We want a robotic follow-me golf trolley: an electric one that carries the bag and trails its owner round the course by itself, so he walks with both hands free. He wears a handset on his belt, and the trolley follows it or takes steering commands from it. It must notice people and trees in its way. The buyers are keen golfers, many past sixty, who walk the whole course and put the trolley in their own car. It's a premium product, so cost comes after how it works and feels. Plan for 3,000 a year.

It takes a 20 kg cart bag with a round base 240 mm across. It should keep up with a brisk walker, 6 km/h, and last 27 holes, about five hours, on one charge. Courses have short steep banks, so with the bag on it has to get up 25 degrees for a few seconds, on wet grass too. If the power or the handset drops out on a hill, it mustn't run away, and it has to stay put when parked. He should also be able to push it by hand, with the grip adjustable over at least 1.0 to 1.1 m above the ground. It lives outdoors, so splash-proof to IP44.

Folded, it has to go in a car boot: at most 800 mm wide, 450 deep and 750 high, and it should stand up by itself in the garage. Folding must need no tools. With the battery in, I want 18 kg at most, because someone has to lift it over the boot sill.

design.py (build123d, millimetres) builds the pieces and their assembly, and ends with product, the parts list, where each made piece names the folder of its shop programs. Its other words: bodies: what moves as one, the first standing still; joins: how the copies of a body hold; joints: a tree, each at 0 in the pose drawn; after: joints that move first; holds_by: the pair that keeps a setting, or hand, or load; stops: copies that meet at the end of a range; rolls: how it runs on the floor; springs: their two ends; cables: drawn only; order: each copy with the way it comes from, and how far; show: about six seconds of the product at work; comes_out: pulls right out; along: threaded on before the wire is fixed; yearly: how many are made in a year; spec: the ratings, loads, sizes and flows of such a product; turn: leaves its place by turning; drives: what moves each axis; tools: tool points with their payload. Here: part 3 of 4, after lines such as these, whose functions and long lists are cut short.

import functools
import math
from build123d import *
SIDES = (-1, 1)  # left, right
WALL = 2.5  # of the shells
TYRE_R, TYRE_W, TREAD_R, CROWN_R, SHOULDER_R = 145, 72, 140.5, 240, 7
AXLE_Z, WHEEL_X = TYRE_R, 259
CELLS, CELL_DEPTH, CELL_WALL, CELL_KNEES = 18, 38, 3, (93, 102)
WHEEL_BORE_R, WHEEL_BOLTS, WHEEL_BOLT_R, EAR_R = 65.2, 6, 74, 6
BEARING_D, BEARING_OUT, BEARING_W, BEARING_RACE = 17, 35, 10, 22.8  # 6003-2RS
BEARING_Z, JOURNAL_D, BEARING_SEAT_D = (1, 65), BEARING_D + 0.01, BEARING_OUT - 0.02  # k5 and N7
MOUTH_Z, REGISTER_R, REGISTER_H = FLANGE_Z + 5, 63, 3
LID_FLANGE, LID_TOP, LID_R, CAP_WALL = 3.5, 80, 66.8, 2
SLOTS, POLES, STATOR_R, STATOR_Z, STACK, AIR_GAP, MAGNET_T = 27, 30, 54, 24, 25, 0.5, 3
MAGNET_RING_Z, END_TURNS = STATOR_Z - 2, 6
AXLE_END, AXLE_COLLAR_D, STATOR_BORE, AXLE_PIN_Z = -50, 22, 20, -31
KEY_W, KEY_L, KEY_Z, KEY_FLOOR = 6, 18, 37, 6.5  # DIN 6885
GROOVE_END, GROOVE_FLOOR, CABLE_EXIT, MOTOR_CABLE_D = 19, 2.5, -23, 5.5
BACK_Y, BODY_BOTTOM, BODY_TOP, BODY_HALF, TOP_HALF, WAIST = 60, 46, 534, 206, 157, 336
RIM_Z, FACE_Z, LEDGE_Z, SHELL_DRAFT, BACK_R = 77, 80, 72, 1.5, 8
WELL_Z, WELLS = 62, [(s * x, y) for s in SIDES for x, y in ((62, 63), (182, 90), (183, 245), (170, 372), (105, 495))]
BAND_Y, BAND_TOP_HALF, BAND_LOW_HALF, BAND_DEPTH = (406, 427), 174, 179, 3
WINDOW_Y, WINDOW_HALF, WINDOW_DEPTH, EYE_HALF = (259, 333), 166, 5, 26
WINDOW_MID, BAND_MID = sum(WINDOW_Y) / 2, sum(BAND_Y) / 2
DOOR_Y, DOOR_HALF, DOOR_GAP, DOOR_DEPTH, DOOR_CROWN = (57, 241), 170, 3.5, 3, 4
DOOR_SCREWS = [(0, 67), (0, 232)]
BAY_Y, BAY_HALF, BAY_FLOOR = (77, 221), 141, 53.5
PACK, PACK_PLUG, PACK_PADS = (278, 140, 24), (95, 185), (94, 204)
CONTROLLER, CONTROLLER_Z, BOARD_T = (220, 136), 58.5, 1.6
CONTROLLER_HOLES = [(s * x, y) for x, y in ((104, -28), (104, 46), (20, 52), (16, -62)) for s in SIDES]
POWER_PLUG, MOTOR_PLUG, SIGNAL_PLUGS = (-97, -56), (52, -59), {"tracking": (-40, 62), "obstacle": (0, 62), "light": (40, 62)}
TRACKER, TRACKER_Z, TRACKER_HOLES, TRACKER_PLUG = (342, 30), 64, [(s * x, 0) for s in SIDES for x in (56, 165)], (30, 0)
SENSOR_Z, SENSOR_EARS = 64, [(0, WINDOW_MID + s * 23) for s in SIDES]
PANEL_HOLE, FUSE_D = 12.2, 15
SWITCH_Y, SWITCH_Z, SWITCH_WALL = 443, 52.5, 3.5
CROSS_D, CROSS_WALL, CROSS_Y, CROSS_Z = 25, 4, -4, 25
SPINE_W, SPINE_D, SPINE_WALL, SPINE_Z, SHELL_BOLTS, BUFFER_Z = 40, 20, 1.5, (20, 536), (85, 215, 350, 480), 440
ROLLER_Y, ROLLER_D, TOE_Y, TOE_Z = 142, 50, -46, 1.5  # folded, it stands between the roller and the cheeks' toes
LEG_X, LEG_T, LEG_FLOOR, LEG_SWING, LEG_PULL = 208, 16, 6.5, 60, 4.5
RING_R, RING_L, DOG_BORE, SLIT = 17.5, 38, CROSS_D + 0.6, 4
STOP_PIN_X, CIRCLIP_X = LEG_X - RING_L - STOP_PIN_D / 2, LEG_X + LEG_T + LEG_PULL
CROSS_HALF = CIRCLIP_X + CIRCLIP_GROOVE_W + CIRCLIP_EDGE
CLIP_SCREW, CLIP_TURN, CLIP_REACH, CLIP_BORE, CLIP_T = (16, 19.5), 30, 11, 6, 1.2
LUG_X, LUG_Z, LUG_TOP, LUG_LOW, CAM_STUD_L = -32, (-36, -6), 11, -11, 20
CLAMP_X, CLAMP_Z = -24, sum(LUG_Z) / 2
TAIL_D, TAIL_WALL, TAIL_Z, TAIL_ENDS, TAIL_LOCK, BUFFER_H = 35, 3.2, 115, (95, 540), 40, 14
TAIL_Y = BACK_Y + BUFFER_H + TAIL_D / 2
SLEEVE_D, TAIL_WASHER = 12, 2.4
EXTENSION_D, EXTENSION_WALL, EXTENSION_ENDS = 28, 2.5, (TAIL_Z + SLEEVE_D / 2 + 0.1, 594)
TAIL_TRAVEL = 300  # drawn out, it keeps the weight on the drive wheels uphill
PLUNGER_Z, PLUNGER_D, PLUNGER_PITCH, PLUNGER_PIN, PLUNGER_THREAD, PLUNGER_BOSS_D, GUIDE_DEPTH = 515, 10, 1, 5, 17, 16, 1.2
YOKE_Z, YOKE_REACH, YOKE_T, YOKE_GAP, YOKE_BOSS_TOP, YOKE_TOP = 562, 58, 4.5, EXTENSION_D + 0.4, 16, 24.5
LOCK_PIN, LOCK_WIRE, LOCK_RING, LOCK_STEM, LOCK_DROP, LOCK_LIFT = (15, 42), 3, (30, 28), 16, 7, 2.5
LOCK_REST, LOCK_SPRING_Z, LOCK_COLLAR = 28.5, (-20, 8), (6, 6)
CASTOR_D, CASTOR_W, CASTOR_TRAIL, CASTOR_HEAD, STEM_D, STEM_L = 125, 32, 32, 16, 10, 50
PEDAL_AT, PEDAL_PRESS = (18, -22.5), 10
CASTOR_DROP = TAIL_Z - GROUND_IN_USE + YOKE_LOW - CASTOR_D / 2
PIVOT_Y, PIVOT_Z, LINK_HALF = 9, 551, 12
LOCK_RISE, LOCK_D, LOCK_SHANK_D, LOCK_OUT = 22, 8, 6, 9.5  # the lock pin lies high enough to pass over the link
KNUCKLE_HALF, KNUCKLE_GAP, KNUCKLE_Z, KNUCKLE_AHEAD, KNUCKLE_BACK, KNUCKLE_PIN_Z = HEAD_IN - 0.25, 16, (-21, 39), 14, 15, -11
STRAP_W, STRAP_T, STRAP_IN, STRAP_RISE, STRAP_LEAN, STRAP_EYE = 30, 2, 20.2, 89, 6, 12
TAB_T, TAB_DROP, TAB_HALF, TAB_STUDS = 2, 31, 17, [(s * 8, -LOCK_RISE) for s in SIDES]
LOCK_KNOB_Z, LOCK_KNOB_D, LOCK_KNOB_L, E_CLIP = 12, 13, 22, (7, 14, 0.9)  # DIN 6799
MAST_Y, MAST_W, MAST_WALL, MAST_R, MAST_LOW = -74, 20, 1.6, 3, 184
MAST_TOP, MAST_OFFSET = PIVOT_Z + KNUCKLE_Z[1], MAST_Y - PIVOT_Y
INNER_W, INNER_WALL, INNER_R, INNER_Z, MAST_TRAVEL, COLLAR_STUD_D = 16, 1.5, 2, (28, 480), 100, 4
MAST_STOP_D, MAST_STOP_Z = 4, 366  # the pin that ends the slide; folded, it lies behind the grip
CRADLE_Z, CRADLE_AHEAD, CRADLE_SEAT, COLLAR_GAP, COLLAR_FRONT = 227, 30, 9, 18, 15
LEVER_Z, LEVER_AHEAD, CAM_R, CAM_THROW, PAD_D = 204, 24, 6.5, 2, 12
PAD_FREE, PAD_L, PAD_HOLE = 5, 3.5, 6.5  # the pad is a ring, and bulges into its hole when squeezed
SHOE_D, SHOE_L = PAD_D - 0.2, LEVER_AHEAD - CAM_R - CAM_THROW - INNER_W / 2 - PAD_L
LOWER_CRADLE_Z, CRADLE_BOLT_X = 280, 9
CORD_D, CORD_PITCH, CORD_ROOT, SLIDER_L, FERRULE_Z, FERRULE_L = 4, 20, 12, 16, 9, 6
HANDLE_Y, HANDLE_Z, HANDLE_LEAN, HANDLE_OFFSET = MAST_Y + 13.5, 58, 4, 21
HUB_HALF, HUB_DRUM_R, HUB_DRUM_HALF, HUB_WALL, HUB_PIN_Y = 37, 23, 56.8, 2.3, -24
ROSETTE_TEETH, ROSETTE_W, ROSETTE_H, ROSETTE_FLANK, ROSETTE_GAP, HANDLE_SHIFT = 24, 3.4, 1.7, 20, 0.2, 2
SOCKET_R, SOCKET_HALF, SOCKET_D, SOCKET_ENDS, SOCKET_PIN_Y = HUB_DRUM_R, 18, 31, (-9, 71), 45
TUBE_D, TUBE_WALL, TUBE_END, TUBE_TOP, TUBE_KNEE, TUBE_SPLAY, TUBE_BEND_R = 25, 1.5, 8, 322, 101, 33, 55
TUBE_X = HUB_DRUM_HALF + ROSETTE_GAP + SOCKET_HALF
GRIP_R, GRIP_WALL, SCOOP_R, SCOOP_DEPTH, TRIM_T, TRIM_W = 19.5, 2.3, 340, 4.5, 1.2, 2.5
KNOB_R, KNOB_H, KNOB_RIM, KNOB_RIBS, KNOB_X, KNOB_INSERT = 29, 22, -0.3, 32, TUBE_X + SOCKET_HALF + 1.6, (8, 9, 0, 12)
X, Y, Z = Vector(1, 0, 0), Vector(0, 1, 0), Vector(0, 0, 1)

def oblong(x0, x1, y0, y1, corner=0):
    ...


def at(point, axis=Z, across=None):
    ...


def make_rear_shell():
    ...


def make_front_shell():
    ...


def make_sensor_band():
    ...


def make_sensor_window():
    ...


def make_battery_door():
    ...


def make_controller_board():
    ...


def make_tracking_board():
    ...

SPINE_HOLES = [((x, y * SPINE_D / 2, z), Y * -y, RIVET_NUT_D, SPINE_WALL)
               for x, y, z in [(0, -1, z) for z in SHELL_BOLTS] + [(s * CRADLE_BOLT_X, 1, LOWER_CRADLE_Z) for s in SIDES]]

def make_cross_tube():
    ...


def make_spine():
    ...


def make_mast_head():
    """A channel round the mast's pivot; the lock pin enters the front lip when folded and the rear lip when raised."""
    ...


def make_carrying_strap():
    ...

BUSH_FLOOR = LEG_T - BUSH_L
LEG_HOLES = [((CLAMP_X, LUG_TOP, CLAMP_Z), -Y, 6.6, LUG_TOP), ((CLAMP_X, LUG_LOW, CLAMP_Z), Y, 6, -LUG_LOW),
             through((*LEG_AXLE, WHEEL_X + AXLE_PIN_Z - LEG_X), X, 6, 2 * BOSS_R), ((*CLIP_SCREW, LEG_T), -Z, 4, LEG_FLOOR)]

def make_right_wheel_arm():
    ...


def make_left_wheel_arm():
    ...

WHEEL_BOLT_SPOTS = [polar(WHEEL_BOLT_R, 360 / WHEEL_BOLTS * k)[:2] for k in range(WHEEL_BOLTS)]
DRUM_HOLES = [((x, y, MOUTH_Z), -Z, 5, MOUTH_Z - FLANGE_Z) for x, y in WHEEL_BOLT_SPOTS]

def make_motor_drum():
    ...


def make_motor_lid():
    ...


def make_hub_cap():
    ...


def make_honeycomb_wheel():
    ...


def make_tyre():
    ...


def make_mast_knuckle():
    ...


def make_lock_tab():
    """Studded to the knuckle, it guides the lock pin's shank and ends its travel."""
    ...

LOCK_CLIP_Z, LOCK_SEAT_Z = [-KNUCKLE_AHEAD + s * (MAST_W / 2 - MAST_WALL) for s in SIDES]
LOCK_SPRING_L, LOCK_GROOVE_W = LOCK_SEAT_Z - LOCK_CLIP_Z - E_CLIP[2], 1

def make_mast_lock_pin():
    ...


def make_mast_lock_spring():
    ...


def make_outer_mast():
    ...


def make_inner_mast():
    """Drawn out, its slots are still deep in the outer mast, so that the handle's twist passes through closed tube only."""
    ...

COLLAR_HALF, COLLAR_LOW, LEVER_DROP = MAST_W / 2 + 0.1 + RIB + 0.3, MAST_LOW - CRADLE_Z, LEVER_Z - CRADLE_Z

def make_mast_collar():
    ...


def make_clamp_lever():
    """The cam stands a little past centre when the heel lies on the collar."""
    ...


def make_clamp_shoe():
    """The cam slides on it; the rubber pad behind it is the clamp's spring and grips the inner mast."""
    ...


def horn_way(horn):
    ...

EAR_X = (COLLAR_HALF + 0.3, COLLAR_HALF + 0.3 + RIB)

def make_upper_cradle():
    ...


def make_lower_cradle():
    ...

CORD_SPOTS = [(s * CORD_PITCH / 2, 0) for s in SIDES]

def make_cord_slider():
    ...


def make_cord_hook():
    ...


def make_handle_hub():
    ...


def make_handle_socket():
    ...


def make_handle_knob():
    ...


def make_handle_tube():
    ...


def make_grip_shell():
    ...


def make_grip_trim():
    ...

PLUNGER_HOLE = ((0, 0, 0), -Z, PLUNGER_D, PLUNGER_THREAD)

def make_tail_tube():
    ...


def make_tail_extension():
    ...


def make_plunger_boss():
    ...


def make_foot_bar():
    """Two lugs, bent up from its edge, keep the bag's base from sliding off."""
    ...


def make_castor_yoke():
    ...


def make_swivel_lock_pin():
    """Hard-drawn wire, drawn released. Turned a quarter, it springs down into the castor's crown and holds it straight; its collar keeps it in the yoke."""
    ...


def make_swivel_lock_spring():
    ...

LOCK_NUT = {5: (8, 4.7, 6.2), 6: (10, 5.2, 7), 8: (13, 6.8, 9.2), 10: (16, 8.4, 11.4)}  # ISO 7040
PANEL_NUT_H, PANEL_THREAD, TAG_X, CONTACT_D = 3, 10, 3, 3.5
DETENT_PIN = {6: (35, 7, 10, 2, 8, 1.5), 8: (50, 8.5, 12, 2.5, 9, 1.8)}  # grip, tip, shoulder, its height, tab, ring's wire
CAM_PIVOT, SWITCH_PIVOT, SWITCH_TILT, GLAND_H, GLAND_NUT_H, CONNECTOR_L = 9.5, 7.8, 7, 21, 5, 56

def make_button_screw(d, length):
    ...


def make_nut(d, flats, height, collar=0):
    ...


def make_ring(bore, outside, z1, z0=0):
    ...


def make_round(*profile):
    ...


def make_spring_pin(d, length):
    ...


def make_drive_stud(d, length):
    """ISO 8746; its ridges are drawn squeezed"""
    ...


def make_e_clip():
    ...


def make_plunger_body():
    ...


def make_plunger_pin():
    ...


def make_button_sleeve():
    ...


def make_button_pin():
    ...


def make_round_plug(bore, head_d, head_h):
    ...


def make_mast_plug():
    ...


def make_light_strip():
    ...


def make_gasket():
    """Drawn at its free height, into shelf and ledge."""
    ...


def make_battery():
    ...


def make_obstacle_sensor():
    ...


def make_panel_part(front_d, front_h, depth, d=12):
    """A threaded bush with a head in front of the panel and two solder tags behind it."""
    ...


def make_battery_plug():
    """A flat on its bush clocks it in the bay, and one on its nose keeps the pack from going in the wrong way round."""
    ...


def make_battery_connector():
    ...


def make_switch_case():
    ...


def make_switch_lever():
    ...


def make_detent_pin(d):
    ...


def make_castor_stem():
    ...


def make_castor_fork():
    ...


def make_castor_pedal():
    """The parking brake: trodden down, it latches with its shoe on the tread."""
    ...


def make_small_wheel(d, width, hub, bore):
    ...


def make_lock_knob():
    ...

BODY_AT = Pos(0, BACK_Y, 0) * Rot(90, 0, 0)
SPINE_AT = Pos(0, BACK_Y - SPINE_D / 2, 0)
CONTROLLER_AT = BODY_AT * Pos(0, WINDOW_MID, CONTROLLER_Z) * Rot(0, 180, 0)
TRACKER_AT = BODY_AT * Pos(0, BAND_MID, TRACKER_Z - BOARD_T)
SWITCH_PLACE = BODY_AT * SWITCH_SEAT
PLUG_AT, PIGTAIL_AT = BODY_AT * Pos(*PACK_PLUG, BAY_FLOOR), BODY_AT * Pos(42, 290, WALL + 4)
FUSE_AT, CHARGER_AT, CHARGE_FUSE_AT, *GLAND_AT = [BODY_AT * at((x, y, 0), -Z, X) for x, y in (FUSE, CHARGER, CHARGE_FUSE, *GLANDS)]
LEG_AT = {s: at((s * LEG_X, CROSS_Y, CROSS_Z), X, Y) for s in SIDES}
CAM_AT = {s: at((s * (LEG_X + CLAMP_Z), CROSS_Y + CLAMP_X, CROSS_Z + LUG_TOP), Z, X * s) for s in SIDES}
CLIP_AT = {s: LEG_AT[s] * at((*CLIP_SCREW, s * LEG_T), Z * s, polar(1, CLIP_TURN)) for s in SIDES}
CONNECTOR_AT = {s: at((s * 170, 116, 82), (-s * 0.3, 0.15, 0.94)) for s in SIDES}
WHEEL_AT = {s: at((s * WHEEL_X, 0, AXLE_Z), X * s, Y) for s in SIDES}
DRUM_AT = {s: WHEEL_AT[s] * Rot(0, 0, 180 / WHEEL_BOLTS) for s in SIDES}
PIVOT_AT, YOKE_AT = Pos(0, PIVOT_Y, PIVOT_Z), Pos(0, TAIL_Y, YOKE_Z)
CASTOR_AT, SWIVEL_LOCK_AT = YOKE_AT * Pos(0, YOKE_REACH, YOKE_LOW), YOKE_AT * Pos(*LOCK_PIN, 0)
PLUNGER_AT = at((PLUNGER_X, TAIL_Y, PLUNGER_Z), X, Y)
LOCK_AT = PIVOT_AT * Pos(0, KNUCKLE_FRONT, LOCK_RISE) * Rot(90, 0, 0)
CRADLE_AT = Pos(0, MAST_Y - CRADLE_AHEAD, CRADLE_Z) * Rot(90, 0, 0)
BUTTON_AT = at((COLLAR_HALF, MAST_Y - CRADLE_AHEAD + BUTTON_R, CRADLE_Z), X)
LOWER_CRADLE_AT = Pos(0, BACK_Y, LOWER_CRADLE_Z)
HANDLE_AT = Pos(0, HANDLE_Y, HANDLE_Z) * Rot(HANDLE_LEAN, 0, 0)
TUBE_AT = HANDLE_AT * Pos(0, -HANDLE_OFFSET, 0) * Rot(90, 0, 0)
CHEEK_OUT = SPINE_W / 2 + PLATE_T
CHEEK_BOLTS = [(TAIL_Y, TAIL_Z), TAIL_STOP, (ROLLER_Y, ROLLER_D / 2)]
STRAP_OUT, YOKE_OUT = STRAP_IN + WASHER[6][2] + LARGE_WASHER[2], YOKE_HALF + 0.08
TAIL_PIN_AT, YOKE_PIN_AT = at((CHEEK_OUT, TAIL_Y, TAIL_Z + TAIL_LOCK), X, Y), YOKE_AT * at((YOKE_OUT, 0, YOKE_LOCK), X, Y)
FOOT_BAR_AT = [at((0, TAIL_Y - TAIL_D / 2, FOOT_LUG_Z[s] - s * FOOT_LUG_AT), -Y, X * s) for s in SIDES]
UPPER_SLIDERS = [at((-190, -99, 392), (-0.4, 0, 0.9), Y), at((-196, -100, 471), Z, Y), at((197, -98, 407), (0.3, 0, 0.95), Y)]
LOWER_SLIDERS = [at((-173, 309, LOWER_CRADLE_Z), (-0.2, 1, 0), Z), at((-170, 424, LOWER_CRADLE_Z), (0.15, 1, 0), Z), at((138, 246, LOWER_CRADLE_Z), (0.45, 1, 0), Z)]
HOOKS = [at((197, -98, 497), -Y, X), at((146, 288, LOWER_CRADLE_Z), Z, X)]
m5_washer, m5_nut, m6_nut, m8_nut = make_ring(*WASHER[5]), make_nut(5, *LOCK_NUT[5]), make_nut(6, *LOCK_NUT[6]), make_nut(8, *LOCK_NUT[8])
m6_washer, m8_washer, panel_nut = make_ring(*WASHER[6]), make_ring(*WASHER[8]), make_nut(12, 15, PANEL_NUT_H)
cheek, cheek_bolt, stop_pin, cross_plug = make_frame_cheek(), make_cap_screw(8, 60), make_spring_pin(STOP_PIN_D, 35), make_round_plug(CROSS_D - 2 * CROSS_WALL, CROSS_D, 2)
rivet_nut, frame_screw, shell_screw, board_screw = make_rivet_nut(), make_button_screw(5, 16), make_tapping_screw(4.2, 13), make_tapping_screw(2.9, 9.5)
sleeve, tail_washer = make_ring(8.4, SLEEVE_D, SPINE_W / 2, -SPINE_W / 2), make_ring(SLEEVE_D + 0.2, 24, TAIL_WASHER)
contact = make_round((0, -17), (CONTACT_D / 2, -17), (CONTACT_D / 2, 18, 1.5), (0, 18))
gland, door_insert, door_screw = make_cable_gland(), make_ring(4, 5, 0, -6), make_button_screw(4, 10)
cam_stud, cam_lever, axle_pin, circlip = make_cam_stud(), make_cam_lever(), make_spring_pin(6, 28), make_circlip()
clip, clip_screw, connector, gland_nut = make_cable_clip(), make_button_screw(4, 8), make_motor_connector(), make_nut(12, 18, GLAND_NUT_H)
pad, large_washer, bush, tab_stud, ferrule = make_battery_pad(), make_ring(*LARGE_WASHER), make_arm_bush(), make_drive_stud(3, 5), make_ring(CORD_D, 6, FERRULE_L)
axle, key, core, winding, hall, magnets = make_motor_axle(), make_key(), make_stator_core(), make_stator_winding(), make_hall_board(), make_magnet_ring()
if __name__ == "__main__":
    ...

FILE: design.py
    inner_ring, outer_ring = make_ring(BEARING_D, BEARING_RACE, BEARING_W), make_ring(BEARING_RACE + 0.1, BEARING_OUT, BEARING_W)
    drum, lid, cap, wheel, tyre, wheel_bolt = make_motor_drum(), make_motor_lid(), make_hub_cap(), make_honeycomb_wheel(), make_tyre(), make_button_screw(5, 55)
    tube_pin, foot_bar, slider, hook = make_spring_pin(5, 30), make_foot_bar(), make_cord_slider(), make_cord_hook()
    socket, knob, grip, knob_insert = make_handle_socket(), make_handle_knob(), make_grip_shell(), make_ring(*KNOB_INSERT[:2], 0, -KNOB_INSERT[3])
    inside, wheel_back = BODY_AT * Pos(0, 0, SPINE_D + WALL), (TYRE_W - CELL_DEPTH) / 2
    assembly = Compound(children=[
        SPINE_AT * make_spine(),  # Spine-1
        *[SPINE_AT * at(mouth, -along) * rivet_nut for mouth, along, *_ in SPINE_HOLES],  # Rivet nut
        *[at((x, 0, 0), X, Y) * cheek for x in (-CHEEK_OUT, SPINE_W / 2)],  # Frame cheek
        at((0, CROSS_Y, CROSS_Z), X, Y) * make_cross_tube(),  # Cross tube-1
        PIVOT_AT * make_mast_head(),  # Mast head-1
        *[at((s * STOP_PIN_X, CROSS_Y, CROSS_Z), Y, X) * stop_pin for s in SIDES],  # Leg stop pin
        *[at((s * CIRCLIP_X, CROSS_Y, CROSS_Z), X * s, Z * s) * circlip for s in SIDES],  # Arm circlip
        *[at((s * CROSS_HALF, CROSS_Y, CROSS_Z), X * s) * cross_plug for s in SIDES],  # Cross tube plug
        at((0, BACK_Y, BUFFER_Z), Y) * make_round((0, 0), (10, 0), (8, BUFFER_H, 2), (0, BUFFER_H)),  # Tail buffer-1
        *[at((0, y, z), X) * sleeve for y, z in CHEEK_BOLTS],  # Spacer sleeve
        *[at((s * (TAIL_D / 2 + 0.05), TAIL_Y, TAIL_Z), X * s) * tail_washer for s in SIDES],  # Tail washer
        *[at((-CHEEK_OUT, y, z), -X) * cheek_bolt for y, z in CHEEK_BOLTS],  # Cheek bolt
        *[at((CHEEK_OUT, y, z), X) * m8_nut for y, z in CHEEK_BOLTS],  # Cheek nut
        at((0, ROLLER_Y, ROLLER_D / 2), X) * make_small_wheel(ROLLER_D, 22, SPINE_W - 0.6, SLEEVE_D + 0.2),  # Parking roller-1
        BODY_AT * make_rear_shell(),  # Rear shell-1
        BODY_AT * make_gasket(),  # Shell gasket-1
        *[inside * Pos(0, y) * m5_washer for y in SHELL_BOLTS],  # Shell washer
        *[inside * Pos(0, y, 1) * frame_screw for y in SHELL_BOLTS],  # Shell bolt
        LOWER_CRADLE_AT * make_lower_cradle(),  # Lower cradle-1
        *[LOWER_CRADLE_AT * at((s * CRADLE_BOLT_X, WALL + 0.3, 0), Y) * frame_screw for s in SIDES],  # Lower cradle bolt
        *[place * gland for place in GLAND_AT],  # Cable gland
        *[place * Pos(0, 0, -WALL - GLAND_NUT_H) * gland_nut for place in GLAND_AT],  # Gland nut
        *[CONNECTOR_AT[s] * connector for s in SIDES],  # Motor connector
        FUSE_AT * make_panel_part(20, 11, 38, FUSE_D),  # Main fuse holder-1
        FUSE_AT * Pos(0, 0, -WALL - PANEL_NUT_H) * make_nut(FUSE_D, 19, PANEL_NUT_H),  # Fuse holder nut-1
        CHARGE_FUSE_AT * make_panel_part(16, 9, 28),  # Charge fuse holder-1
        CHARGER_AT * make_panel_part(15, 6, 12),  # Charging socket-1
        PLUG_AT * make_battery_plug(),  # Battery plug-1
        *[PLUG_AT * Pos(s * TAG_X, 0) * contact for s in SIDES],  # Battery contact
        PIGTAIL_AT * make_battery_connector(),  # Battery connector-1
        *[place * Pos(0, 0, -WALL - PANEL_NUT_H) * panel_nut for place in (CHARGE_FUSE_AT, CHARGER_AT, PLUG_AT)],  # Panel nut
        SWITCH_PLACE * make_switch_case(),  # Main switch-1
        SWITCH_PLACE * Pos(0, 0, SWITCH_PIVOT) * Rot(0, -SWITCH_TILT, 0) * make_switch_lever(),  # Main switch lever-1
        SWITCH_PLACE * Pos(0, 0, SWITCH_WALL) * panel_nut,  # Panel nut-4
        BODY_AT * make_front_shell(),  # Front shell-1
        *[BODY_AT * at((x, y, WELL_Z - WALL), -Z) * shell_screw for x, y in WELLS],  # Shell screw
        BODY_AT * make_light_strip(),  # Light strip-1
        BODY_AT * Pos(0, 0, FACE_Z - BAND_DEPTH) * make_sensor_band(),  # Sensor band-1
        BODY_AT * Pos(0, 0, FACE_Z - WINDOW_DEPTH) * make_sensor_window(),  # Sensor window-1
        BODY_AT * Pos(0, WINDOW_MID, SENSOR_Z) * make_obstacle_sensor(),  # Obstacle sensor-1
        CONTROLLER_AT * make_controller_board(),  # Controller board-1
        TRACKER_AT * make_tracking_board(),  # Tracking board-1
        *[BODY_AT * at((x, y, SENSOR_Z - 1.5), -Z) * board_screw for x, y in SENSOR_EARS],  # Board screw
        *[TRACKER_AT * at((x, y, 0), -Z) * board_screw for x, y in TRACKER_HOLES],  # Board screw
        *[CONTROLLER_AT * Pos(x, y, BOARD_T) * board_screw for x, y in CONTROLLER_HOLES],  # Board screw
        BODY_AT * Pos(0, sum(BAY_Y) / 2, BAY_FLOOR) * make_battery(),  # Battery-1
        *[BODY_AT * Pos(0, y, FACE_Z - DOOR_DEPTH + DOOR_CROWN) * pad for y in PACK_PADS],  # Battery pad
        BODY_AT * Pos(0, 0, FACE_Z - DOOR_DEPTH) * make_battery_door(),  # Battery door-1
        *[BODY_AT * Pos(x, y, FACE_Z - DOOR_DEPTH) * door_insert for x, y in DOOR_SCREWS],  # Door insert
        *[BODY_AT * Pos(x, y, FACE_Z) * door_screw for x, y in DOOR_SCREWS],  # Door screw
        LEG_AT[-1] * make_left_wheel_arm(),  # Left wheel arm-1
        LEG_AT[1] * make_right_wheel_arm(),  # Right wheel arm-1
        *[LEG_AT[s] * at((0, 0, s * BUSH_FLOOR), Z * s, X) * bush for s in SIDES],  # Arm bush
        *[CAM_AT[s] * cam_stud for s in SIDES],  # Cam lever stud
        *[CAM_AT[s] * cam_lever for s in SIDES],  # Cam lever
        *[CLIP_AT[s] * clip for s in SIDES],  # Cable clip
        *[CLIP_AT[s] * Pos(0, 0, 2 * CLIP_T) * clip_screw for s in SIDES],  # Clip screw
        *[WHEEL_AT[s] * axle for s in SIDES],  # Motor axle
        *[WHEEL_AT[s] * at((0, 0, AXLE_PIN_Z), X, Z) * axle_pin for s in SIDES],  # Axle pin
        *[WHEEL_AT[s] * Pos(KEY_FLOOR, 0, KEY_Z) * key for s in SIDES],  # Stator key
        *[WHEEL_AT[s] * Pos(0, 0, STATOR_Z) * core for s in SIDES],  # Motor stator
        *[WHEEL_AT[s] * Pos(0, 0, STATOR_Z) * winding for s in SIDES],  # Motor winding
        *[WHEEL_AT[s] * Pos(0, 0, STATOR_Z) * hall for s in SIDES],  # Hall encoder
        *[WHEEL_AT[s] * Pos(0, 0, MAGNET_RING_Z) * magnets for s in SIDES],  # Motor rotor
        *[WHEEL_AT[s] * Pos(0, 0, z) * inner_ring for s in SIDES for z in BEARING_Z],  # Bearing inner ring
        *[WHEEL_AT[s] * Pos(0, 0, z) * outer_ring for s in SIDES for z in BEARING_Z],  # Bearing outer ring
        *[DRUM_AT[s] * drum for s in SIDES],  # Motor drum
        *[DRUM_AT[s] * lid for s in SIDES],  # Motor lid
        *[WHEEL_AT[s] * cap for s in SIDES],  # Hub cap
        *[DRUM_AT[s] * Pos(0, 0, TYRE_W / 2) * wheel for s in SIDES],  # Honeycomb wheel
        *[WHEEL_AT[s] * Pos(0, 0, TYRE_W / 2) * tyre for s in SIDES],  # Tyre
        *[DRUM_AT[s] * Pos(x, y, MOUTH_Z + LID_FLANGE) * wheel_bolt for s in SIDES for x, y in WHEEL_BOLT_SPOTS],  # Wheel bolt
        *[DRUM_AT[s] * at((x, y, wheel_back), -Z) * m5_washer for s in SIDES for x, y in WHEEL_BOLT_SPOTS],  # Wheel washer
        *[DRUM_AT[s] * at((x, y, wheel_back - 1), -Z) * m5_nut for s in SIDES for x, y in WHEEL_BOLT_SPOTS],  # Wheel nut
        Pos(0, TAIL_Y, 0) * make_tail_tube(),  # Tail tube-1
        *[place * foot_bar for place in FOOT_BAR_AT],  # Foot bar
        PLUNGER_AT * make_plunger_boss(),  # Plunger boss-1
        PLUNGER_AT * make_plunger_body(),  # Plunger body-1
        PLUNGER_AT * make_plunger_pin(),  # Plunger pin-1
        at((0, TAIL_Y, TAIL_ENDS[0]), -Z) * make_round_plug(TAIL_D - 2 * TAIL_WALL, TAIL_D, 3),  # Tail plug-1
        TAIL_PIN_AT * make_detent_pin(8),  # Tail lock pin-1
        Pos(0, TAIL_Y, 0) * make_tail_extension(),  # Tail extension-1
        Pos(0, TAIL_Y, EXTENSION_ENDS[1]) * make_round_plug(EXTENSION_D - 2 * EXTENSION_WALL, EXTENSION_D, 3),  # Extension plug-1
        YOKE_AT * make_castor_yoke(),  # Castor yoke-1
        YOKE_AT * at((-YOKE_OUT, 0, 0), -X) * make_button_screw(6, 45),  # Yoke bolt-1
        YOKE_AT * at((YOKE_OUT, 0, 0), X) * m6_nut,  # Pivot nut-1
        YOKE_PIN_AT * make_detent_pin(6),  # Yoke lock pin-1
        CASTOR_AT * make_castor_stem(),  # Castor stem-1
        CASTOR_AT * make_castor_fork(),  # Castor fork-1
        CASTOR_AT * Pos(0, *PEDAL_AT) * make_castor_pedal(),  # Castor pedal-1
        CASTOR_AT * at((0, CASTOR_TRAIL, -CASTOR_DROP), X) * make_small_wheel(CASTOR_D, CASTOR_W, CASTOR_W + 8.4, 12),  # Castor wheel-1
        YOKE_AT * Pos(0, YOKE_REACH, YOKE_BOSS_TOP) * make_nut(STEM_D, *LOCK_NUT[STEM_D]),  # Castor nut-1
        SWIVEL_LOCK_AT * Pos(0, 0, LOCK_REST) * Rot(90, 0, 0) * make_swivel_lock_pin(),  # Swivel lock pin-1
        SWIVEL_LOCK_AT * Pos(0, 0, LOCK_SPRING_Z[0]) * make_swivel_lock_spring(),  # Swivel lock spring-1
        SWIVEL_LOCK_AT * Pos(0, 0, LOCK_SPRING_Z[0]) * make_ring(LOCK_WIRE + 0.05, LOCK_COLLAR[0], 0, -LOCK_COLLAR[1]),  # Swivel lock collar-1
        PIVOT_AT * Rot(STRAP_LEAN, 0, 0) * make_carrying_strap(),  # Carrying strap-1
        *[PIVOT_AT * at((s * STRAP_IN, 0, 0), X * s) * m6_washer for s in SIDES],  # Strap bush
        *[PIVOT_AT * at((s * x, 0, 0), X * -s) * large_washer for x in (STRAP_IN - 0.05, STRAP_OUT) for s in SIDES],  # Strap washer
        PIVOT_AT * at((-STRAP_OUT, 0, 0), -X) * make_button_screw(6, 55),  # Mast pivot bolt-1
        PIVOT_AT * at((STRAP_OUT, 0, 0), X) * m6_nut,  # Pivot nut-2
        PIVOT_AT * make_mast_knuckle(),  # Mast knuckle-1
        LOCK_AT * make_lock_tab(),  # Lock tab-1
        *[LOCK_AT * Pos(x, y, TAB_T) * tab_stud for x, y in TAB_STUDS],  # Tab stud
        LOCK_AT * make_mast_lock_pin(),  # Mast lock pin-1
        LOCK_AT * Pos(0, 0, LOCK_CLIP_Z) * Rot(0, 0, -90) * make_e_clip(),  # Mast lock clip-1
        LOCK_AT * Pos(0, 0, LOCK_SEAT_Z - LOCK_SPRING_L) * make_mast_lock_spring(),  # Mast lock spring-1
        LOCK_AT * Pos(0, 0, LOCK_KNOB_Z) * make_lock_knob(),  # Mast lock knob-1
        Pos(0, MAST_Y, 0) * make_outer_mast(),  # Outer mast-1
        Pos(0, MAST_Y, MAST_TOP) * make_mast_plug(),  # Mast plug-1
        at((0, MAST_Y, PIVOT_Z + KNUCKLE_PIN_Z), X, Y) * tube_pin,  # Knuckle pin-1
        at((0, MAST_Y, HANDLE_Z + HUB_PIN_Y), X, Y) * make_spring_pin(5, 26),  # Mast pin-1
        at((0, MAST_Y, MAST_STOP_Z), Y, X) * make_spring_pin(MAST_STOP_D, MAST_W),  # Mast stop pin-1
        at((-COLLAR_HALF, MAST_Y, CRADLE_Z), -X) * make_drive_stud(COLLAR_STUD_D, 5),  # Collar stud-1
        Pos(0, MAST_Y, CRADLE_Z) * make_mast_collar(),  # Mast collar-1
        at((0, MAST_Y - LEVER_AHEAD, LEVER_Z), X, Y) * make_clamp_lever(),  # Clamp lever-1
        at((0, MAST_Y - LEVER_AHEAD, LEVER_Z), X, Y) * make_spring_pin(6, 26),  # Clamp lever pin-1
        at((0, MAST_Y - INNER_W / 2 - PAD_L / 2, LEVER_Z), Y) * make_ring(PAD_HOLE, SHOE_D, PAD_FREE / 2, -PAD_FREE / 2),  # Clamp pad-1
        at((0, MAST_Y - INNER_W / 2 - PAD_L, LEVER_Z), -Y) * make_clamp_shoe(),  # Clamp shoe-1
        BUTTON_AT * make_button_sleeve(),  # Cradle button sleeve-1
        BUTTON_AT * make_button_pin(),  # Cradle button-1
        CRADLE_AT * make_upper_cradle(),  # Upper cradle-1
        CRADLE_AT * at((-COLLAR_HALF, 0, 0), -X) * make_button_screw(5, 40),  # Cradle pivot bolt-1

        CRADLE_AT * at((EAR_X[1], 0, 0), X) * m5_nut,  # Cradle pivot nut-1
        *[place * slider for place in UPPER_SLIDERS + LOWER_SLIDERS],  # Cord slider
        *[UPPER_SLIDERS[0] * Pos(x, y, FERRULE_Z) * ferrule for x, y in CORD_SPOTS],  # Cord ferrule
        *[place * hook for place in HOOKS],  # Cord hook
        Pos(0, MAST_Y, 0) * make_inner_mast(),  # Inner mast-1
        at((0, HANDLE_Y, HANDLE_Z), X, Y) * make_handle_hub(),  # Handle hub-1
        HANDLE_AT * at((110, 0, 0), X) * make_round(*oblong(0, 4, -220, 0)),  # Handle rod-1
        *[HANDLE_AT * at((s * TUBE_X, 0, 0), X, Y) * socket for s in SIDES],  # Handle socket
        *[HANDLE_AT * at((s * (TUBE_X + SOCKET_HALF), 0, 0), X * s) * m8_washer for s in SIDES],  # Knob washer
        *[HANDLE_AT * at((s * KNOB_X, 0, 0), X * s) * knob for s in SIDES],  # Handle knob
        *[HANDLE_AT * at((s * KNOB_X, 0, 0), X * -s) * knob_insert for s in SIDES],  # Knob insert
        TUBE_AT * make_handle_tube(),  # Handle tube-1
        *[TUBE_AT * at((s * TUBE_X, SOCKET_PIN_Y, 0), X, Y) * tube_pin for s in SIDES],  # Handle pin
        *[TUBE_AT * Pos(0, TUBE_TOP) * Rot(0, turn, 0) * grip for turn in (0, 180)],  # Grip shell
        TUBE_AT * Pos(0, TUBE_TOP + GRIP_R - SCOOP_DEPTH) * Rot(-90, 0, 0) * make_grip_trim(),  # Grip trim-1
    ])


# ---------------------------------------------------------------- product

BLACK, GLOSS, COATED, STEEL, FLAKE = "#242424 plastic", "#0c0c0e plastic", "#1e1e1e paint", "stainless steel", "black zinc flake paint"
NYLON, ALU, DIE_CAST = "PA6-GF30", "aluminium 6061-T6", "aluminium A380"


def made(name, material, finish, **more):
    return {name: {"folder": name.lower().replace(" ", "_"), "material": material, "finish": finish, **more}}


def bought(names, what, finish=None, material=None, grams=None, **more):
    given = {"finish": finish, "material": material, "grams": grams}
    return {name: {"bought": what, **{k: v for k, v in given.items() if v}, **more} for name in names.split(", ")}


def thread(male, d, pitch, start, end):
    return {"male": male, "d": d, "pitch": pitch, "from": list(start), "to": list(end)}


def tapped(holes, pitch, length=None):
    return [thread(False, d, pitch, Vector(mouth), Vector(mouth) + along * (length or depth)) for mouth, along, d, depth in holes]


def arm_threads(s):
    clamp, clip = [(Vector(x, y, s * z), Vector(along.X, along.Y, s * along.Z), d, depth) for (x, y, z), along, d, depth in LEG_HOLES[1::2]]
    return tapped([clamp], 1, -LUG_LOW - SLIT / 2) + tapped([clip], 0.7)


def copies(name, count, first=1):
    return [f"{name}-{k}" for k in range(first, first + count)]


def spot(place, *point):
    return list((place * Pos(*point)).position)


def way(place, *direction):
    return list((place * Pos(*direction)).position - place.position)


def hinge(name, on, y, z, x=0, **more):
    return {"name": name, "type": "hinge", "on": on, "moves": name, "at": [x, y, z], "axis": [1, 0, 0], **more}


def slide(name, on, place, travel, **more):
    """Along the z of its place."""
    return {"name": name, "type": "slide", "on": on, "moves": name, "at": spot(place, 0, 0, 0), "axis": way(place, 0, 0, 1), "range": sorted([0, travel]), **more}


def put(names, way_in=None, travel=60, **more):
    names = [names] if isinstance(names, str) else names
    return {"put": names, **({"from": list(way_in), "travel": travel} if way_in else {}), **more}


def group(name, *steps):
    return {"group": name, "steps": list(steps)}


def cable(d, finish, *stations):
    """Stations (body, place, point, direction), each in its place's coordinates."""
    return {"d": d, "finish": finish, "through": [[body, spot(place, *point), way(place, *direction)] for body, place, point, direction in stations]}


WORLD, NAMES = Location(), {-1: "left", 1: "right"}
NUMBER = {-1: 1, 1: 2}
ARMS = {s: f"{NAMES[s].title()} wheel arm-1" for s in SIDES}
M12 = [thread(True, 12, 1, (0, 0, 0), (0, 0, -PANEL_THREAD))]
MOTOR = "frameless brushless outer-rotor motor 121 x 25, 27 slots, 30 poles, 24 V 250 W, Hall sensors and thermistor"
CASTOR = "swivel castor 125 x 32, stem M10 x 50, ball race, with a parking brake and a hole for a direction lock"
CAM = "quick-release cam lever M6 x 20, lever 66 mm"
PLUG = "battery plug, two poles, 30 A, keyed, M12 panel mount with a flat, sealed"
SWITCH = "toggle switch M12, on-off, SPST, 30 A 30 V DC, sealed bush, long lever"
PLUNGER = "index plunger M10x1, pin 5, travel 5, no rest position"
BUTTON = "sprung locking button, press-in sleeve 8 x 12, pin 6, travel 4.5, stainless"


def one(name, s):
    return f"{name}-{NUMBER[s]}"


def six(name, s):
    return copies(name, WHEEL_BOLTS, 1 + WHEEL_BOLTS * (s > 0))


def bearing(s, k):
    return [f"Bearing {ring} ring-{2 * NUMBER[s] - 1 + k}" for ring in ("inner", "outer")]


def wheel_steps(s):
    out, side = X * s, NAMES[s]
    return [group(f"{side} drum", put(one("Motor drum", s)), put(bearing(s, 0), out, 80), put(one("Motor rotor", s), out)),
            group(f"{side} lid", put(one("Motor lid", s)), put(bearing(s, 1), -out, 40)),
            group(f"{side} tyre", put(one("Honeycomb wheel", s)), put(one("Tyre", s), out, 90)),
            group(f"{side} motor", put(one("Motor axle", s)), put(one("Stator key", s), Y, 20),
                  put([one(n, s) for n in ("Motor stator", "Motor winding", "Hall encoder")], out, 70), put(f"@{side} drum", -out, 130), put(f"@{side} lid", out, 40),
                  put(six("Wheel bolt", s), out, 70), put(f"@{side} tyre", -out, 140), put(six("Wheel washer", s), -out, 40), put(six("Wheel nut", s), -out, 40),
                  put(one("Hub cap", s), out, 30)),
            group(f"{side} arm", put(ARMS[s]), put(one("Arm bush", s), out, 70), put([one("Cam lever stud", s), one("Cam lever", s)], Z, 40), put(one("Cable clip", s), out, 20), put(one("Clip screw", s), out, 20),
                  put(f"@{side} motor", out, 70), put(one("Axle pin", s), Y, 150)),
            put(f"@{side} arm", out, 120), put(one("Arm circlip", s), out, 12), put(one("Cross tube plug", s), out, 20), put(one("Motor connector", s), Y)]


def motor_cable(s):
    """It leaves the arm near its pivot, and its loop behind the body takes up the swing."""
    leg, gland, wheel, clip = f"{NAMES[s]} arm", GLAND_AT[s > 0], WHEEL_AT[s], (CLIP_REACH, 0, CLIP_BORE / 2 + CLIP_T)
    lane = GROOVE_FLOOR + MOTOR_CABLE_D / 2 + 0.15
    return cable(MOTOR_CABLE_D, "black rubber", (leg, wheel, (lane + 6, 0, STATOR_Z - 2), (-0.75, 0, -0.66)), (leg, wheel, (lane, 0, 8), (0, 0, -1)), (leg, wheel, (lane, 0, -1), (0, 0, -1)),
                 (leg, wheel, (lane + 18, 0, -19), (1, 0, 0)), (leg, LEG_AT[s], (44, 98, s * 26), (0, -1, -s * 0.2)), (leg, LEG_AT[s], (19, 48, s * (LEG_T + 5)), (-0.2, -1, 0)),
                 *[(leg, CLIP_AT[s], Vector(clip) + Y * s * y, (0, -s, 0)) for y in (6, -6)], ("frame", WORLD, (s * 220, 58, 24), (-s * 0.3, 1, 0)),
                 *[("frame", CONNECTOR_AT[s], (0, 0, end * CONNECTOR_L / 2), (0, 0, 1)) for end in SIDES], ("frame", gland, (0, 0, GLAND_H + 6), (0, 0, -1)), ("frame", gland, (0, 0, -8), (0, 0, -1)),
                 ("frame", BODY_AT, (s * 140, 165, 30), (-s * 0.3, 1, -0.2)), ("frame", BODY_AT, (s * 85, 222, 11), (-s, 0.5, 0)),
                 *[("frame", CONTROLLER_AT, (-s * MOTOR_PLUG[0], MOTOR_PLUG[1], z), (0, 0, -1)) for z in (20, 8)])


def cords(body, cradle, horn, sliders, hook, via):
    """The left cord is a loop through two sliders; the right one's two strands end in the hook. Hooked, they are stretched by a third round the bag:
    below at the loop's end, above at the inner slider, which two ferrules make a rung."""
    def strand(s, k):
        out, tip = horn_way(horn), Vector(horn[-1][:2])
        root = [(body, cradle, (s * p.X, p.Y, k * CORD_ROOT / 2 - 1), (s * out.X, out.Y, 0)) for p in (tip - out * 5, tip + out)]
        places = sliders[:2] if s < 0 else sliders[2:]
        flip = math.copysign(1, Vector(way(cradle, 0, 0, 1)).dot(Vector(way(places[0], 1, 0, 0))))
        beads = [(body, place, (flip * k * CORD_PITCH / 2, 0, z), (0, 0, 1)) for place in places for z in (-SLIDER_L / 2, FERRULE_Z + FERRULE_L if place is UPPER_SLIDERS[0] else SLIDER_L / 2)]
        end = [(body, hook, (0, y, k * CORD_PITCH / 2), (0, 1, 0)) for y in (-10, -1)] if s > 0 else [(body, places[1], (flip * k * 13, 0, 22), (0, 0, 1))]
        return root + [(body, cradle, (s * x, y, z + k * spread), (s * u, v, w)) for x, y, z, spread, u, v, w in via] + beads + end

    turn = [(body, sliders[1], (0, 0, 35), Vector(way(sliders[1].inverse() * cradle, 0, 0, 1)))]
    back = [(b, place, point, [-v for v in direction]) for b, place, point, direction in reversed(strand(-1, 1))]
    return [cable(CORD_D, "#20262a rubber", *stations) for stations in (strand(-1, -1) + turn + back, strand(1, -1), strand(1, 1))]


def lead(d, finish, *stations):
    return cable(d, finish, *[("frame", *station) for station in stations])


def pigtail(s, finish):
    """From the battery plug to its connector, with a loop that lets the face come off."""
    turn = [((95 + 5 * s, 158, 12), (0, -1, 0)), ((71, 120 - 6 * s, 10), (-1, 0, 0)), ((42 - 3.6 * s, 160, 30), (0, 1, 0.2)), ((42 - 3.6 * s, 225, 18), (0, 1, -0.4))]
    return lead(3.8, finish, (PLUG_AT, (s * TAG_X, 0, -17), (0, 0, -1)), *[(BODY_AT, *station) for station in turn], (PIGTAIL_AT, (-3.6 * s, -12, 0), (0, 1, 0)))


def to_controller(pin):
    return [(CONTROLLER_AT, (pin[0], pin[1] + 30, 47), (0, -1, 0)), *[(CONTROLLER_AT, (*pin, z), (0, 0, -1)) for z in (28, 12)]]


def lanyard(pin, place, d, body, *stations):
    """From a detent pin's ring to an eyelet under a nut; the eyelet is not drawn"""
    height, tab, wire = DETENT_PIN[d][3:]
    return cable(1.2, STEEL, (pin, place, (0, wire / 2 - 25, height + tab - 3), (0, -1, 0.4)), *[(body, *station) for station in stations])


def harness(finishes, *stations):
    """Thin wires side by side, from pin to pin of two plugs at 2 mm pitch."""
    across = lambda place, k: Vector(way(place.inverse(), 2 * k - len(finishes) + 1, 0, 0))
    return [lead(1.2, f"{colour} plastic", *[(place, Vector(point) + across(place, k), direction) for place, point, direction in stations]) for k, colour in enumerate(finishes)]


FOUR_WIRES = ("black", "yellow", "green", "red")
TAIL_PIN_OUT, YOKE_PIN_OUT = 60, 45
UNFOLDED = {"tail lock pin": TAIL_PIN_OUT, "tail": -90}
EXTENDED = {**UNFOLDED, "plunger": PLUNGER_PIN, "extension": TAIL_TRAVEL, "yoke lock pin": YOKE_PIN_OUT}
STRAP_BACK = -113 - STRAP_LEAN
MAST_FREE = {**UNFOLDED, "strap": STRAP_BACK, "mast lock": LOCK_OUT}
KNOBS_LOOSE = {"left knob": 720, "right knob": 180}
HANDLE_FREE = {**MAST_FREE, "mast": -180, **KNOBS_LOOSE, "handle.slide": -HANDLE_SHIFT}
PLUS, MINUS = [(POWER_PLUG[0] + s * 3.6, POWER_PLUG[1]) for s in SIDES]  # XT60
RUN = 700

product = {
    "name": "Robotic follow-me golf trolley",
    "yearly": 3000,
    "pieces": {
        **made("Spine", "structural steel S355", COATED), **made("Frame cheek", "structural steel S355", COATED),
        **made("Cross tube", "structural steel S355", COATED), **made("Mast head", "structural steel S355", COATED),
        **made("Rear shell", "ASA", BLACK), **made("Front shell", "ASA", GLOSS), **made("Battery door", "ASA", GLOSS),
        **made("Sensor band", "PC", "#181818 plastic"), **made("Sensor window", "PC", "#161616 plastic"),  # both pass infrared
        **made("Controller board", "FR4", "green plastic"), **made("Tracking board", "FR4", "green plastic"),
        **made("Left wheel arm", DIE_CAST, COATED, threads=arm_threads(-1)), **made("Right wheel arm", DIE_CAST, COATED, threads=arm_threads(1)),
        **made("Motor axle", "steel C45", "zinc steel"), **made("Motor drum", DIE_CAST, "#8a8a8a paint", threads=tapped(DRUM_HOLES, 0.8)),
        **made("Motor lid", DIE_CAST, "#505050 paint"), **made("Hub cap", "ASA", "#e4e4e6 paint"),
        **made("Honeycomb wheel", NYLON, BLACK), **made("Tyre", "rubber NR", "#262626 rubber"),
        **made("Tail tube", ALU, COATED), **made("Foot bar", "aluminium 5052-H32", COATED), **made("Castor yoke", NYLON, BLACK),
        **made("Tail extension", ALU, "black anodised"), **made("Plunger boss", ALU, COATED, threads=tapped([PLUNGER_HOLE], PLUNGER_PITCH)),
        **made("Swivel lock spring", "stainless steel 304", STEEL), **made("Mast lock spring", "stainless steel 304", STEEL),
        **made("Mast lock pin", "stainless steel 420", STEEL), **made("Clamp shoe", "acetal (POM)", BLACK),
        **made("Swivel lock pin", "stainless steel 304", STEEL), **made("Carrying strap", "TPU", "#1c1c1c plastic"),
        **made("Mast knuckle", DIE_CAST, COATED), **made("Lock tab", "stainless steel 304", STEEL),
        **made("Outer mast", "structural steel S355", COATED), **made("Inner mast", "structural steel S355", COATED),
        **made("Mast collar", NYLON, BLACK), **made("Clamp lever", NYLON, BLACK), **made("Upper cradle", NYLON, BLACK), **made("Lower cradle", NYLON, BLACK),
        **made("Cord slider", "PA6", BLACK), **made("Cord hook", "PA6", BLACK),
        **made("Handle hub", NYLON, BLACK), **made("Handle socket", NYLON, BLACK), **made("Handle knob", NYLON, BLACK),
        **made("Handle tube", "aluminium 6063-T6", COATED), **made("Grip shell", "ASA", "#151517 plastic"), **made("Grip trim", "ASA", "#f0f0f0 plastic"),
        **bought("Cheek bolt", "ISO4762 M8x60", STEEL), **bought("Cheek nut", "ISO7040 M8", STEEL), **bought("Castor nut", "ISO7040 M10", STEEL), **bought("Pivot nut", "ISO7040 M6", FLAKE),
        **bought("Cradle pivot bolt", "ISO7380 M5x40", FLAKE), **bought("Shell bolt, Lower cradle bolt", "ISO7380 M5x16", STEEL),
        **bought("Rivet nut", "blind rivet nut M5, countersunk head, sheet 1.5-3, steel", "zinc steel", "mild steel S235", threads=[thread(False, 5, 0.8, (0, 0, -6.5), (0, 0, -12))]),
        **bought("Spacer sleeve", "spacer sleeve 12 x 40, bore 8.4, stainless", STEEL, "stainless steel 304"), **bought("Tail washer", "PTFE washer 12.2 x 24 x 2.4", "white plastic", "PTFE"),
        **bought("Wheel nut", "ISO7040 M5", STEEL), **bought("Cradle pivot nut", "ISO7040 M5", FLAKE),
        **bought("Shell washer", "bonded sealing washer M5, 5.3 x 10 x 1, stainless and EPDM", STEEL, "stainless steel 304"),
        **bought("Wheel washer", "ISO7089 M5", STEEL), **bought("Strap bush", "ISO7089 M6", STEEL), **bought("Knob washer", "ISO7089 M8", STEEL),
        **bought("Strap washer", "large washer ISO7093 M6, 18 x 1.6", FLAKE, "mild steel S235"), **bought("Clip screw", "ISO7380 M4x8", FLAKE),
        **bought("Arm circlip", "shaft circlip DIN 471 25 x 1.2, groove 23.9 x 1.3, stainless", "blackened steel", "stainless spring steel 301"),
        **bought("Cable clip", "nylon P-clip 6 mm, 10 wide, M4, black", BLACK, "PA6"),
        **bought("Motor connector", "in-line motor connector, 3 poles of 20 A and 6 signal poles, IP66, mated pair", BLACK, "PVC", 14),
        **bought("Wheel bolt", "ISO7380 M5x55", STEEL), **bought("Yoke bolt", "ISO7380 M6x45", FLAKE), **bought("Mast pivot bolt", "ISO7380 M6x55", FLAKE),
        **bought("Shell screw", "TAPPING 4.2x13", STEEL), **bought("Board screw", "TAPPING 2.9x9.5"), **bought("Door screw", "ISO7380 M4x10", FLAKE),
        **bought("Door insert", "INSERT M4x6"), **bought("Knob insert", "INSERT M8x12"), **bought("Handle rod", "ROD M8x220", STEEL),
        **bought("Bearing inner ring, Bearing outer ring", "BEARING 6003"),
        **{name: bought(name, f"slotted spring pin ISO 8752 {size}, stainless", STEEL, "stainless spring steel 301")[name] for name, size in (
            ("Leg stop pin", "5 x 35"), ("Axle pin", "6 x 28"), ("Mast pin", "5 x 26"), ("Clamp lever pin", "6 x 26"), ("Handle pin", "5 x 30"), ("Knuckle pin", "5 x 30"), ("Mast stop pin", "4 x 20"))},
        **bought("Stator key", "parallel key DIN 6885 A 6 x 6 x 18", "steel", "steel C45"),
        **bought("Cross tube plug", "ribbed tube plug for tube 25 x 4", BLACK, "TPE"), **bought("Tail plug", "ribbed tube plug for tube 35 x 3.2", BLACK, "TPE"),
        **bought("Extension plug", "ribbed tube plug for tube 28 x 2.5", BLACK, "TPE"), **bought("Arm bush", "slit plain bearing bush 25 x 28 x 50, POM, dry running", BLACK, "acetal (POM)"),
        **bought("Plunger body", PLUNGER, "zinc steel", "mild steel S235", 10, threads=[thread(True, PLUNGER_D, PLUNGER_PITCH, (0, 0, -1), (0, 0, -PLUNGER_THREAD))]), **bought("Plunger pin", PLUNGER, BLACK, "steel C45", 10),
        **bought("Cradle button sleeve, Cradle button", BUTTON, STEEL, "stainless steel 303"), **bought("Cord ferrule", "crimp ferrule for shock cord 4, aluminium, black", COATED, ALU),
        **bought("Collar stud", "grooved pin 4 x 5, round head, stainless, ISO 8746", STEEL, "stainless steel 303"), **bought("Tab stud", "grooved pin 3 x 5, round head, stainless, ISO 8746", STEEL, "stainless steel 303"),
        **bought("Mast lock clip", "DIN6799 7", STEEL), **bought("Mast lock knob", "press-on cylindrical knob 13 x 22, bore 6", BLACK, "PA6"),
        **bought("Swivel lock collar", "brass spacer 6 x 6, bore 3.05", "brass", "brass C360"), **bought("Shell gasket", "self-adhesive closed-cell EPDM foam gasket 2 x 3, bonded to a ring", "black foam", "foam"),
        **bought("Mast plug", "ribbed tube plug for tube 20 x 20 x 1.6", BLACK, "HDPE"),
        **bought("Tail buffer", "self-adhesive rubber buffer 20 x 14", "black rubber", "rubber EPDM"), **bought("Clamp pad", "rubber washer 12 x 6.5 x 5, 80 Shore A", "black rubber", "rubber EPDM"),
        **bought("Battery pad", "self-adhesive EPDM foam pad 40 x 16 x 5", "black foam", "foam"),
        **bought("Parking roller", "nylon roller wheel 50 x 22, plain bore 12", BLACK, "PA6", 35),
        **bought("Castor stem", CASTOR, FLAKE, "steel C45", 70, threads=[thread(True, STEM_D, 1.5, (0, 0, 25), (0, 0, STEM_L))]),
        **bought("Castor fork", CASTOR, COATED, "mild steel S235", 280), **bought("Castor wheel", CASTOR, "black rubber", "PA6", 290), **bought("Castor pedal", CASTOR, COATED, "mild steel S235", 40),
        **bought("Cam lever stud", CAM, STEEL, "stainless steel 304", 10, threads=[thread(True, 6, 1, (0, 0, -6), (0, 0, -CAM_STUD_L))]),
        **bought("Cam lever", CAM, COATED, ALU, 9), **bought("Tail lock pin", "stainless quick-release pin 8, grip 50, ball detent, pull ring and lanyard", STEEL, "stainless steel 304"),
        **bought("Yoke lock pin", "stainless quick-release pin 6, grip 35, ball detent, pull ring and lanyard", STEEL, "stainless steel 304"),
        **bought("Motor stator", MOTOR, "steel", "electrical steel M270-35A", 950), **bought("Motor winding", MOTOR, "copper", "copper", 380), **bought("Hall encoder", MOTOR, "green plastic", "FR4", 3),
        **bought("Motor rotor", MOTOR, "steel", "mild steel S235", 420),
        **bought("Battery", "lithium-ion battery pack 7S4P 25.9 V 10.4 Ah, 30 A, with protection board and thermistor, in a sealed case", "#2050a0 plastic", "ABS V0", 1550),
        **bought("Battery plug", PLUG, BLACK, "PA6 V0", 6, threads=M12), **bought("Battery contact", PLUG, "brass", "brass C360"),
        **bought("Battery connector", "in-line connector XT60, two poles, 30 A, mated pair", "yellow plastic", "PA6 V0", 7),
        **bought("Main fuse holder", "sealed panel fuse holder M15 with fuse 6.3 x 32, 30 A 32 V", BLACK, "PA6 V0", 16, threads=[thread(True, FUSE_D, 1, (0, 0, 0), (0, 0, -PANEL_THREAD))]),
        **bought("Fuse holder nut", "panel nut M15 x 1", FLAKE, "brass C360", 3, threads=[thread(False, FUSE_D, 1, (0, 0, 0), (0, 0, PANEL_NUT_H))]),
        **bought("Charge fuse holder", "sealed panel fuse holder M12 with fuse 5 x 20, 4 A 32 V", BLACK, "PA6 V0", 10, threads=M12),
        **bought("Charging socket", "DC charging socket 5.5 x 2.1, M12, 5 A, with sealing cap", "nickel", "zinc", 12, threads=M12),
        **bought("Main switch", SWITCH, BLACK, "bakelite", 22, threads=[thread(True, 12, 1, (0, 0, 0.5), (0, 0, 12))]), **bought("Main switch lever", SWITCH, BLACK, "brass C360", 5),
        **bought("Panel nut", "panel nut M12 x 1", FLAKE, "brass C360", 2, threads=[thread(False, 12, 1, (0, 0, 0), (0, 0, PANEL_NUT_H))]),
        **bought("Cable gland", "cable gland M12 x 1.5 for cable 3.5 to 7, IP68", BLACK, "PA6", 4, threads=[thread(True, 12, 1.5, (0, 0, 0), (0, 0, -8))]),
        **bought("Gland nut", "gland lock nut M12 x 1.5", BLACK, "PA6", 1, threads=[thread(False, 12, 1.5, (0, 0, 0), (0, 0, GLAND_NUT_H))]),
        **bought("Light strip", "LED neon strip 5 x 8 in a TPU jacket, 24 V 4 W, cut to length", "#f2f2f2 plastic", "TPU", 55),
        **bought("Obstacle sensor", "time-of-flight sensor module, 8 x 8 zones in a field of 60 x 60 degrees, 3.5 m, 5 V 0.5 W, UART", BLACK, "ABS", 6),
    },
    "bodies": {
        "frame": [],
        **{f"{NAMES[s]} arm": [ARMS[s], *[one(n, s) for n in ("Arm bush", "Cam lever stud", "Cable clip", "Clip screw", "Motor axle", "Axle pin", "Stator key", "Motor stator", "Motor winding", "Hall encoder")],
                               bearing(s, 0)[0], bearing(s, 1)[0]] for s in SIDES},
        **{f"{NAMES[s]} wheel": [*[one(n, s) for n in ("Motor drum", "Motor rotor", "Motor lid", "Hub cap", "Honeycomb wheel", "Tyre")], bearing(s, 0)[1], bearing(s, 1)[1],
                                 *six("Wheel bolt", s), *six("Wheel washer", s), *six("Wheel nut", s)] for s in SIDES},
        **{f"{NAMES[s]} cam lever": [one("Cam lever", s)] for s in SIDES},
        **{f"{NAMES[s]} knob": [one("Handle knob", s), one("Knob insert", s)] for s in SIDES},
        "roller": ["Parking roller-1"], "main switch": ["Main switch lever-1"], "strap": ["Carrying strap-1"], "yoke lock pin": ["Yoke lock pin-1"],
        "tail": ["Tail tube-1", *copies("Foot bar", 2), "Tail plug-1", "Plunger boss-1", "Plunger body-1"], "tail lock pin": ["Tail lock pin-1"],
        "plunger": ["Plunger pin-1"], "extension": ["Tail extension-1", "Extension plug-1"],
        "yoke": ["Castor yoke-1", "Yoke bolt-1", "Pivot nut-1", "Castor stem-1", "Castor nut-1", "Swivel lock spring-1"], "swivel lock pin": ["Swivel lock pin-1", "Swivel lock collar-1"],
        "castor swivel": ["Castor fork-1"], "castor wheel": ["Castor wheel-1"], "castor pedal": ["Castor pedal-1"],
        "mast": ["Mast knuckle-1", "Outer mast-1", "Mast plug-1", "Knuckle pin-1", "Lock tab-1", *copies("Tab stud", 2), "Mast lock spring-1", "Mast stop pin-1", "Collar stud-1", "Mast collar-1",
                 "Clamp lever pin-1", "Clamp pad-1", "Clamp shoe-1", "Cradle button sleeve-1", "Cradle pivot bolt-1", "Cradle pivot nut-1"],
        "mast lock": ["Mast lock pin-1", "Mast lock clip-1", "Mast lock knob-1"], "clamp lever": ["Clamp lever-1"], "cradle button": ["Cradle button-1"],
        "cradle": ["Upper cradle-1", *copies("Cord slider", 3), *copies("Cord ferrule", 2), "Cord hook-1"],
        "mast slide": ["Inner mast-1", "Handle hub-1", "Mast pin-1", "Handle rod-1"],
        "handle": [*copies("Handle socket", 2), *copies("Knob washer", 2), "Handle tube-1", *copies("Handle pin", 2), *copies("Grip shell", 2), "Grip trim-1"],
    },
    "joins": [
        # The frame is MIG welded, foot bars and plunger boss TIG welded, the grip welded by ultrasound.
        # The door's inserts are set hot, not pressed, and the motor lids' flanges have a bead of silicone
        # Spring pins, arm bushes, the lock's knob, the cradle's button and the mast's plug are drawn squeezed to the size of their holes
        *[[cheek, tube, "weld"] for cheek in copies("Frame cheek", 2) for tube in ("Spine-1", "Cross tube-1")], ["Mast head-1", "Spine-1", "weld"],
        *[[name, "Tail tube-1", "weld"] for name in (*copies("Foot bar", 2), "Plunger boss-1")], ["Grip shell-1", "Grip shell-2", "weld"],
        *[[name, "Front shell-1", "glue"] for name in ("Light strip-1", "Sensor band-1", "Sensor window-1")], *[[pad, "Battery door-1", "glue"] for pad in copies("Battery pad", 2)],
        *[[nut, "Spine-1", "crimp"] for nut in copies("Rivet nut", len(SPINE_HOLES))],
        ["Tail buffer-1", "Spine-1", "glue"], ["Grip trim-1", "Grip shell-1", "glue"], ["Shell gasket-1", "Rear shell-1", "glue"], ["Handle rod-1", "Handle hub-1", "glue"],
        ["Mast plug-1", "Outer mast-1", "press"], ["Knuckle pin-1", "Mast knuckle-1", "press"], ["Mast stop pin-1", "Outer mast-1", "press"],
        ["Collar stud-1", "Outer mast-1", "press"], ["Collar stud-1", "Mast collar-1", "press"],
        ["Mast pin-1", "Inner mast-1", "press"], ["Clamp lever pin-1", "Mast collar-1", "press"], ["Cradle button sleeve-1", "Mast collar-1", "press"],
        *[[stud, "Mast knuckle-1", "press"] for stud in copies("Tab stud", 2)], ["Mast lock knob-1", "Mast lock pin-1", "press"], ["Mast lock clip-1", "Mast lock pin-1", "snap"],
        ["Tail plug-1", "Tail tube-1", "press"], ["Extension plug-1", "Tail extension-1", "press"], ["Swivel lock collar-1", "Swivel lock pin-1", "glue"],
        *[[one("Arm bush", s), ARMS[s], "press"] for s in SIDES],
        *[[one(a, s), b if "-" in b else one(b, s), how] for s in SIDES for a, b, how in (
            ("Leg stop pin", "Cross tube-1", "press"), ("Cross tube plug", "Cross tube-1", "press"), ("Door insert", "Front shell-1", "press"), ("Axle pin", "Motor axle", "press"),
            ("Motor stator", "Motor axle", "press"), ("Motor rotor", "Motor drum", "glue"), ("Hub cap", "Motor lid", "glue"), ("Tyre", "Honeycomb wheel", "glue"),
            ("Handle knob", "Knob insert", "overmould"), ("Handle pin", "Handle tube-1", "press"), ("Arm circlip", "Cross tube-1", "snap"))],
        *[[bearing(s, k)[ring], one(seat, s), "press"] for s in SIDES for k, ring, seat in ((0, 0, "Motor axle"), (0, 1, "Motor drum"), (1, 1, "Motor lid"))],
    ],
    "joints": [
        *[hinge(f"{NAMES[s]} arm", "frame", CROSS_Y, CROSS_Z, s * (LEG_X + CLAMP_Z), type="turn-slide", range={"turn": [0, LEG_SWING], "slide": sorted([0, s * LEG_PULL])}, lifted=True,
                after={f"{NAMES[s]} cam lever": 60, f"{NAMES[s]} arm.slide": s * LEG_PULL}, holds_by=[one("Arm bush", s), "Cross tube-1"]) for s in SIDES],
        *[hinge(f"{NAMES[s]} wheel", f"{NAMES[s]} arm", 0, AXLE_Z, s * (WHEEL_X + TYRE_W / 2)) for s in SIDES],
        *[{"name": f"{NAMES[s]} cam lever", "type": "hinge", "on": f"{NAMES[s]} arm", "moves": f"{NAMES[s]} cam lever", "at": spot(CAM_AT[s], 0, 0, CAM_PIVOT),
           "axis": [0, s, 0], "range": [0, 90], "holds_by": [one("Cam lever", s), one("Cam lever stud", s)]} for s in SIDES],
        hinge("roller", "frame", ROLLER_Y, ROLLER_D / 2),
        {"name": "main switch", "type": "hinge", "on": "frame", "moves": "main switch", "at": spot(SWITCH_PLACE, 0, 0, SWITCH_PIVOT), "axis": way(SWITCH_PLACE, 0, 1, 0),
         "range": [0, 2 * SWITCH_TILT], "holds_by": ["Main switch lever-1", "Main switch-1"]},
        hinge("tail", "frame", TAIL_Y, TAIL_Z, range=[-90, 0], lifted=True, after={"tail lock pin": TAIL_PIN_OUT}, holds_by=["Tail lock pin-1", "Frame cheek-2"]),
        slide("tail lock pin", "tail", TAIL_PIN_AT, TAIL_PIN_OUT, comes_out=True),
        slide("plunger", "tail", PLUNGER_AT, PLUNGER_PIN, holds_by=["Plunger pin-1", "Plunger body-1"]),
        slide("extension", "tail", Pos(0, TAIL_Y, PLUNGER_Z), TAIL_TRAVEL, after={**UNFOLDED, "plunger": PLUNGER_PIN}, comes_out=True, holds_by=["Plunger pin-1", "Tail extension-1"]),
        hinge("yoke", "extension", TAIL_Y, YOKE_Z, range=[0, 90], after=EXTENDED, holds_by=["Yoke lock pin-1", "Castor yoke-1"]),
        slide("yoke lock pin", "extension", YOKE_PIN_AT, YOKE_PIN_OUT, comes_out=True),
        {"name": "swivel lock pin", "type": "turn-slide", "on": "yoke", "moves": "swivel lock pin", "at": spot(SWIVEL_LOCK_AT, 0, 0, 0), "axis": [0, 0, 1],
         "range": {"slide": [-LOCK_DROP, LOCK_LIFT], "turn": [0, 360]}, "after": {"swivel lock pin.slide": LOCK_LIFT, "swivel lock pin.turn": 90}},
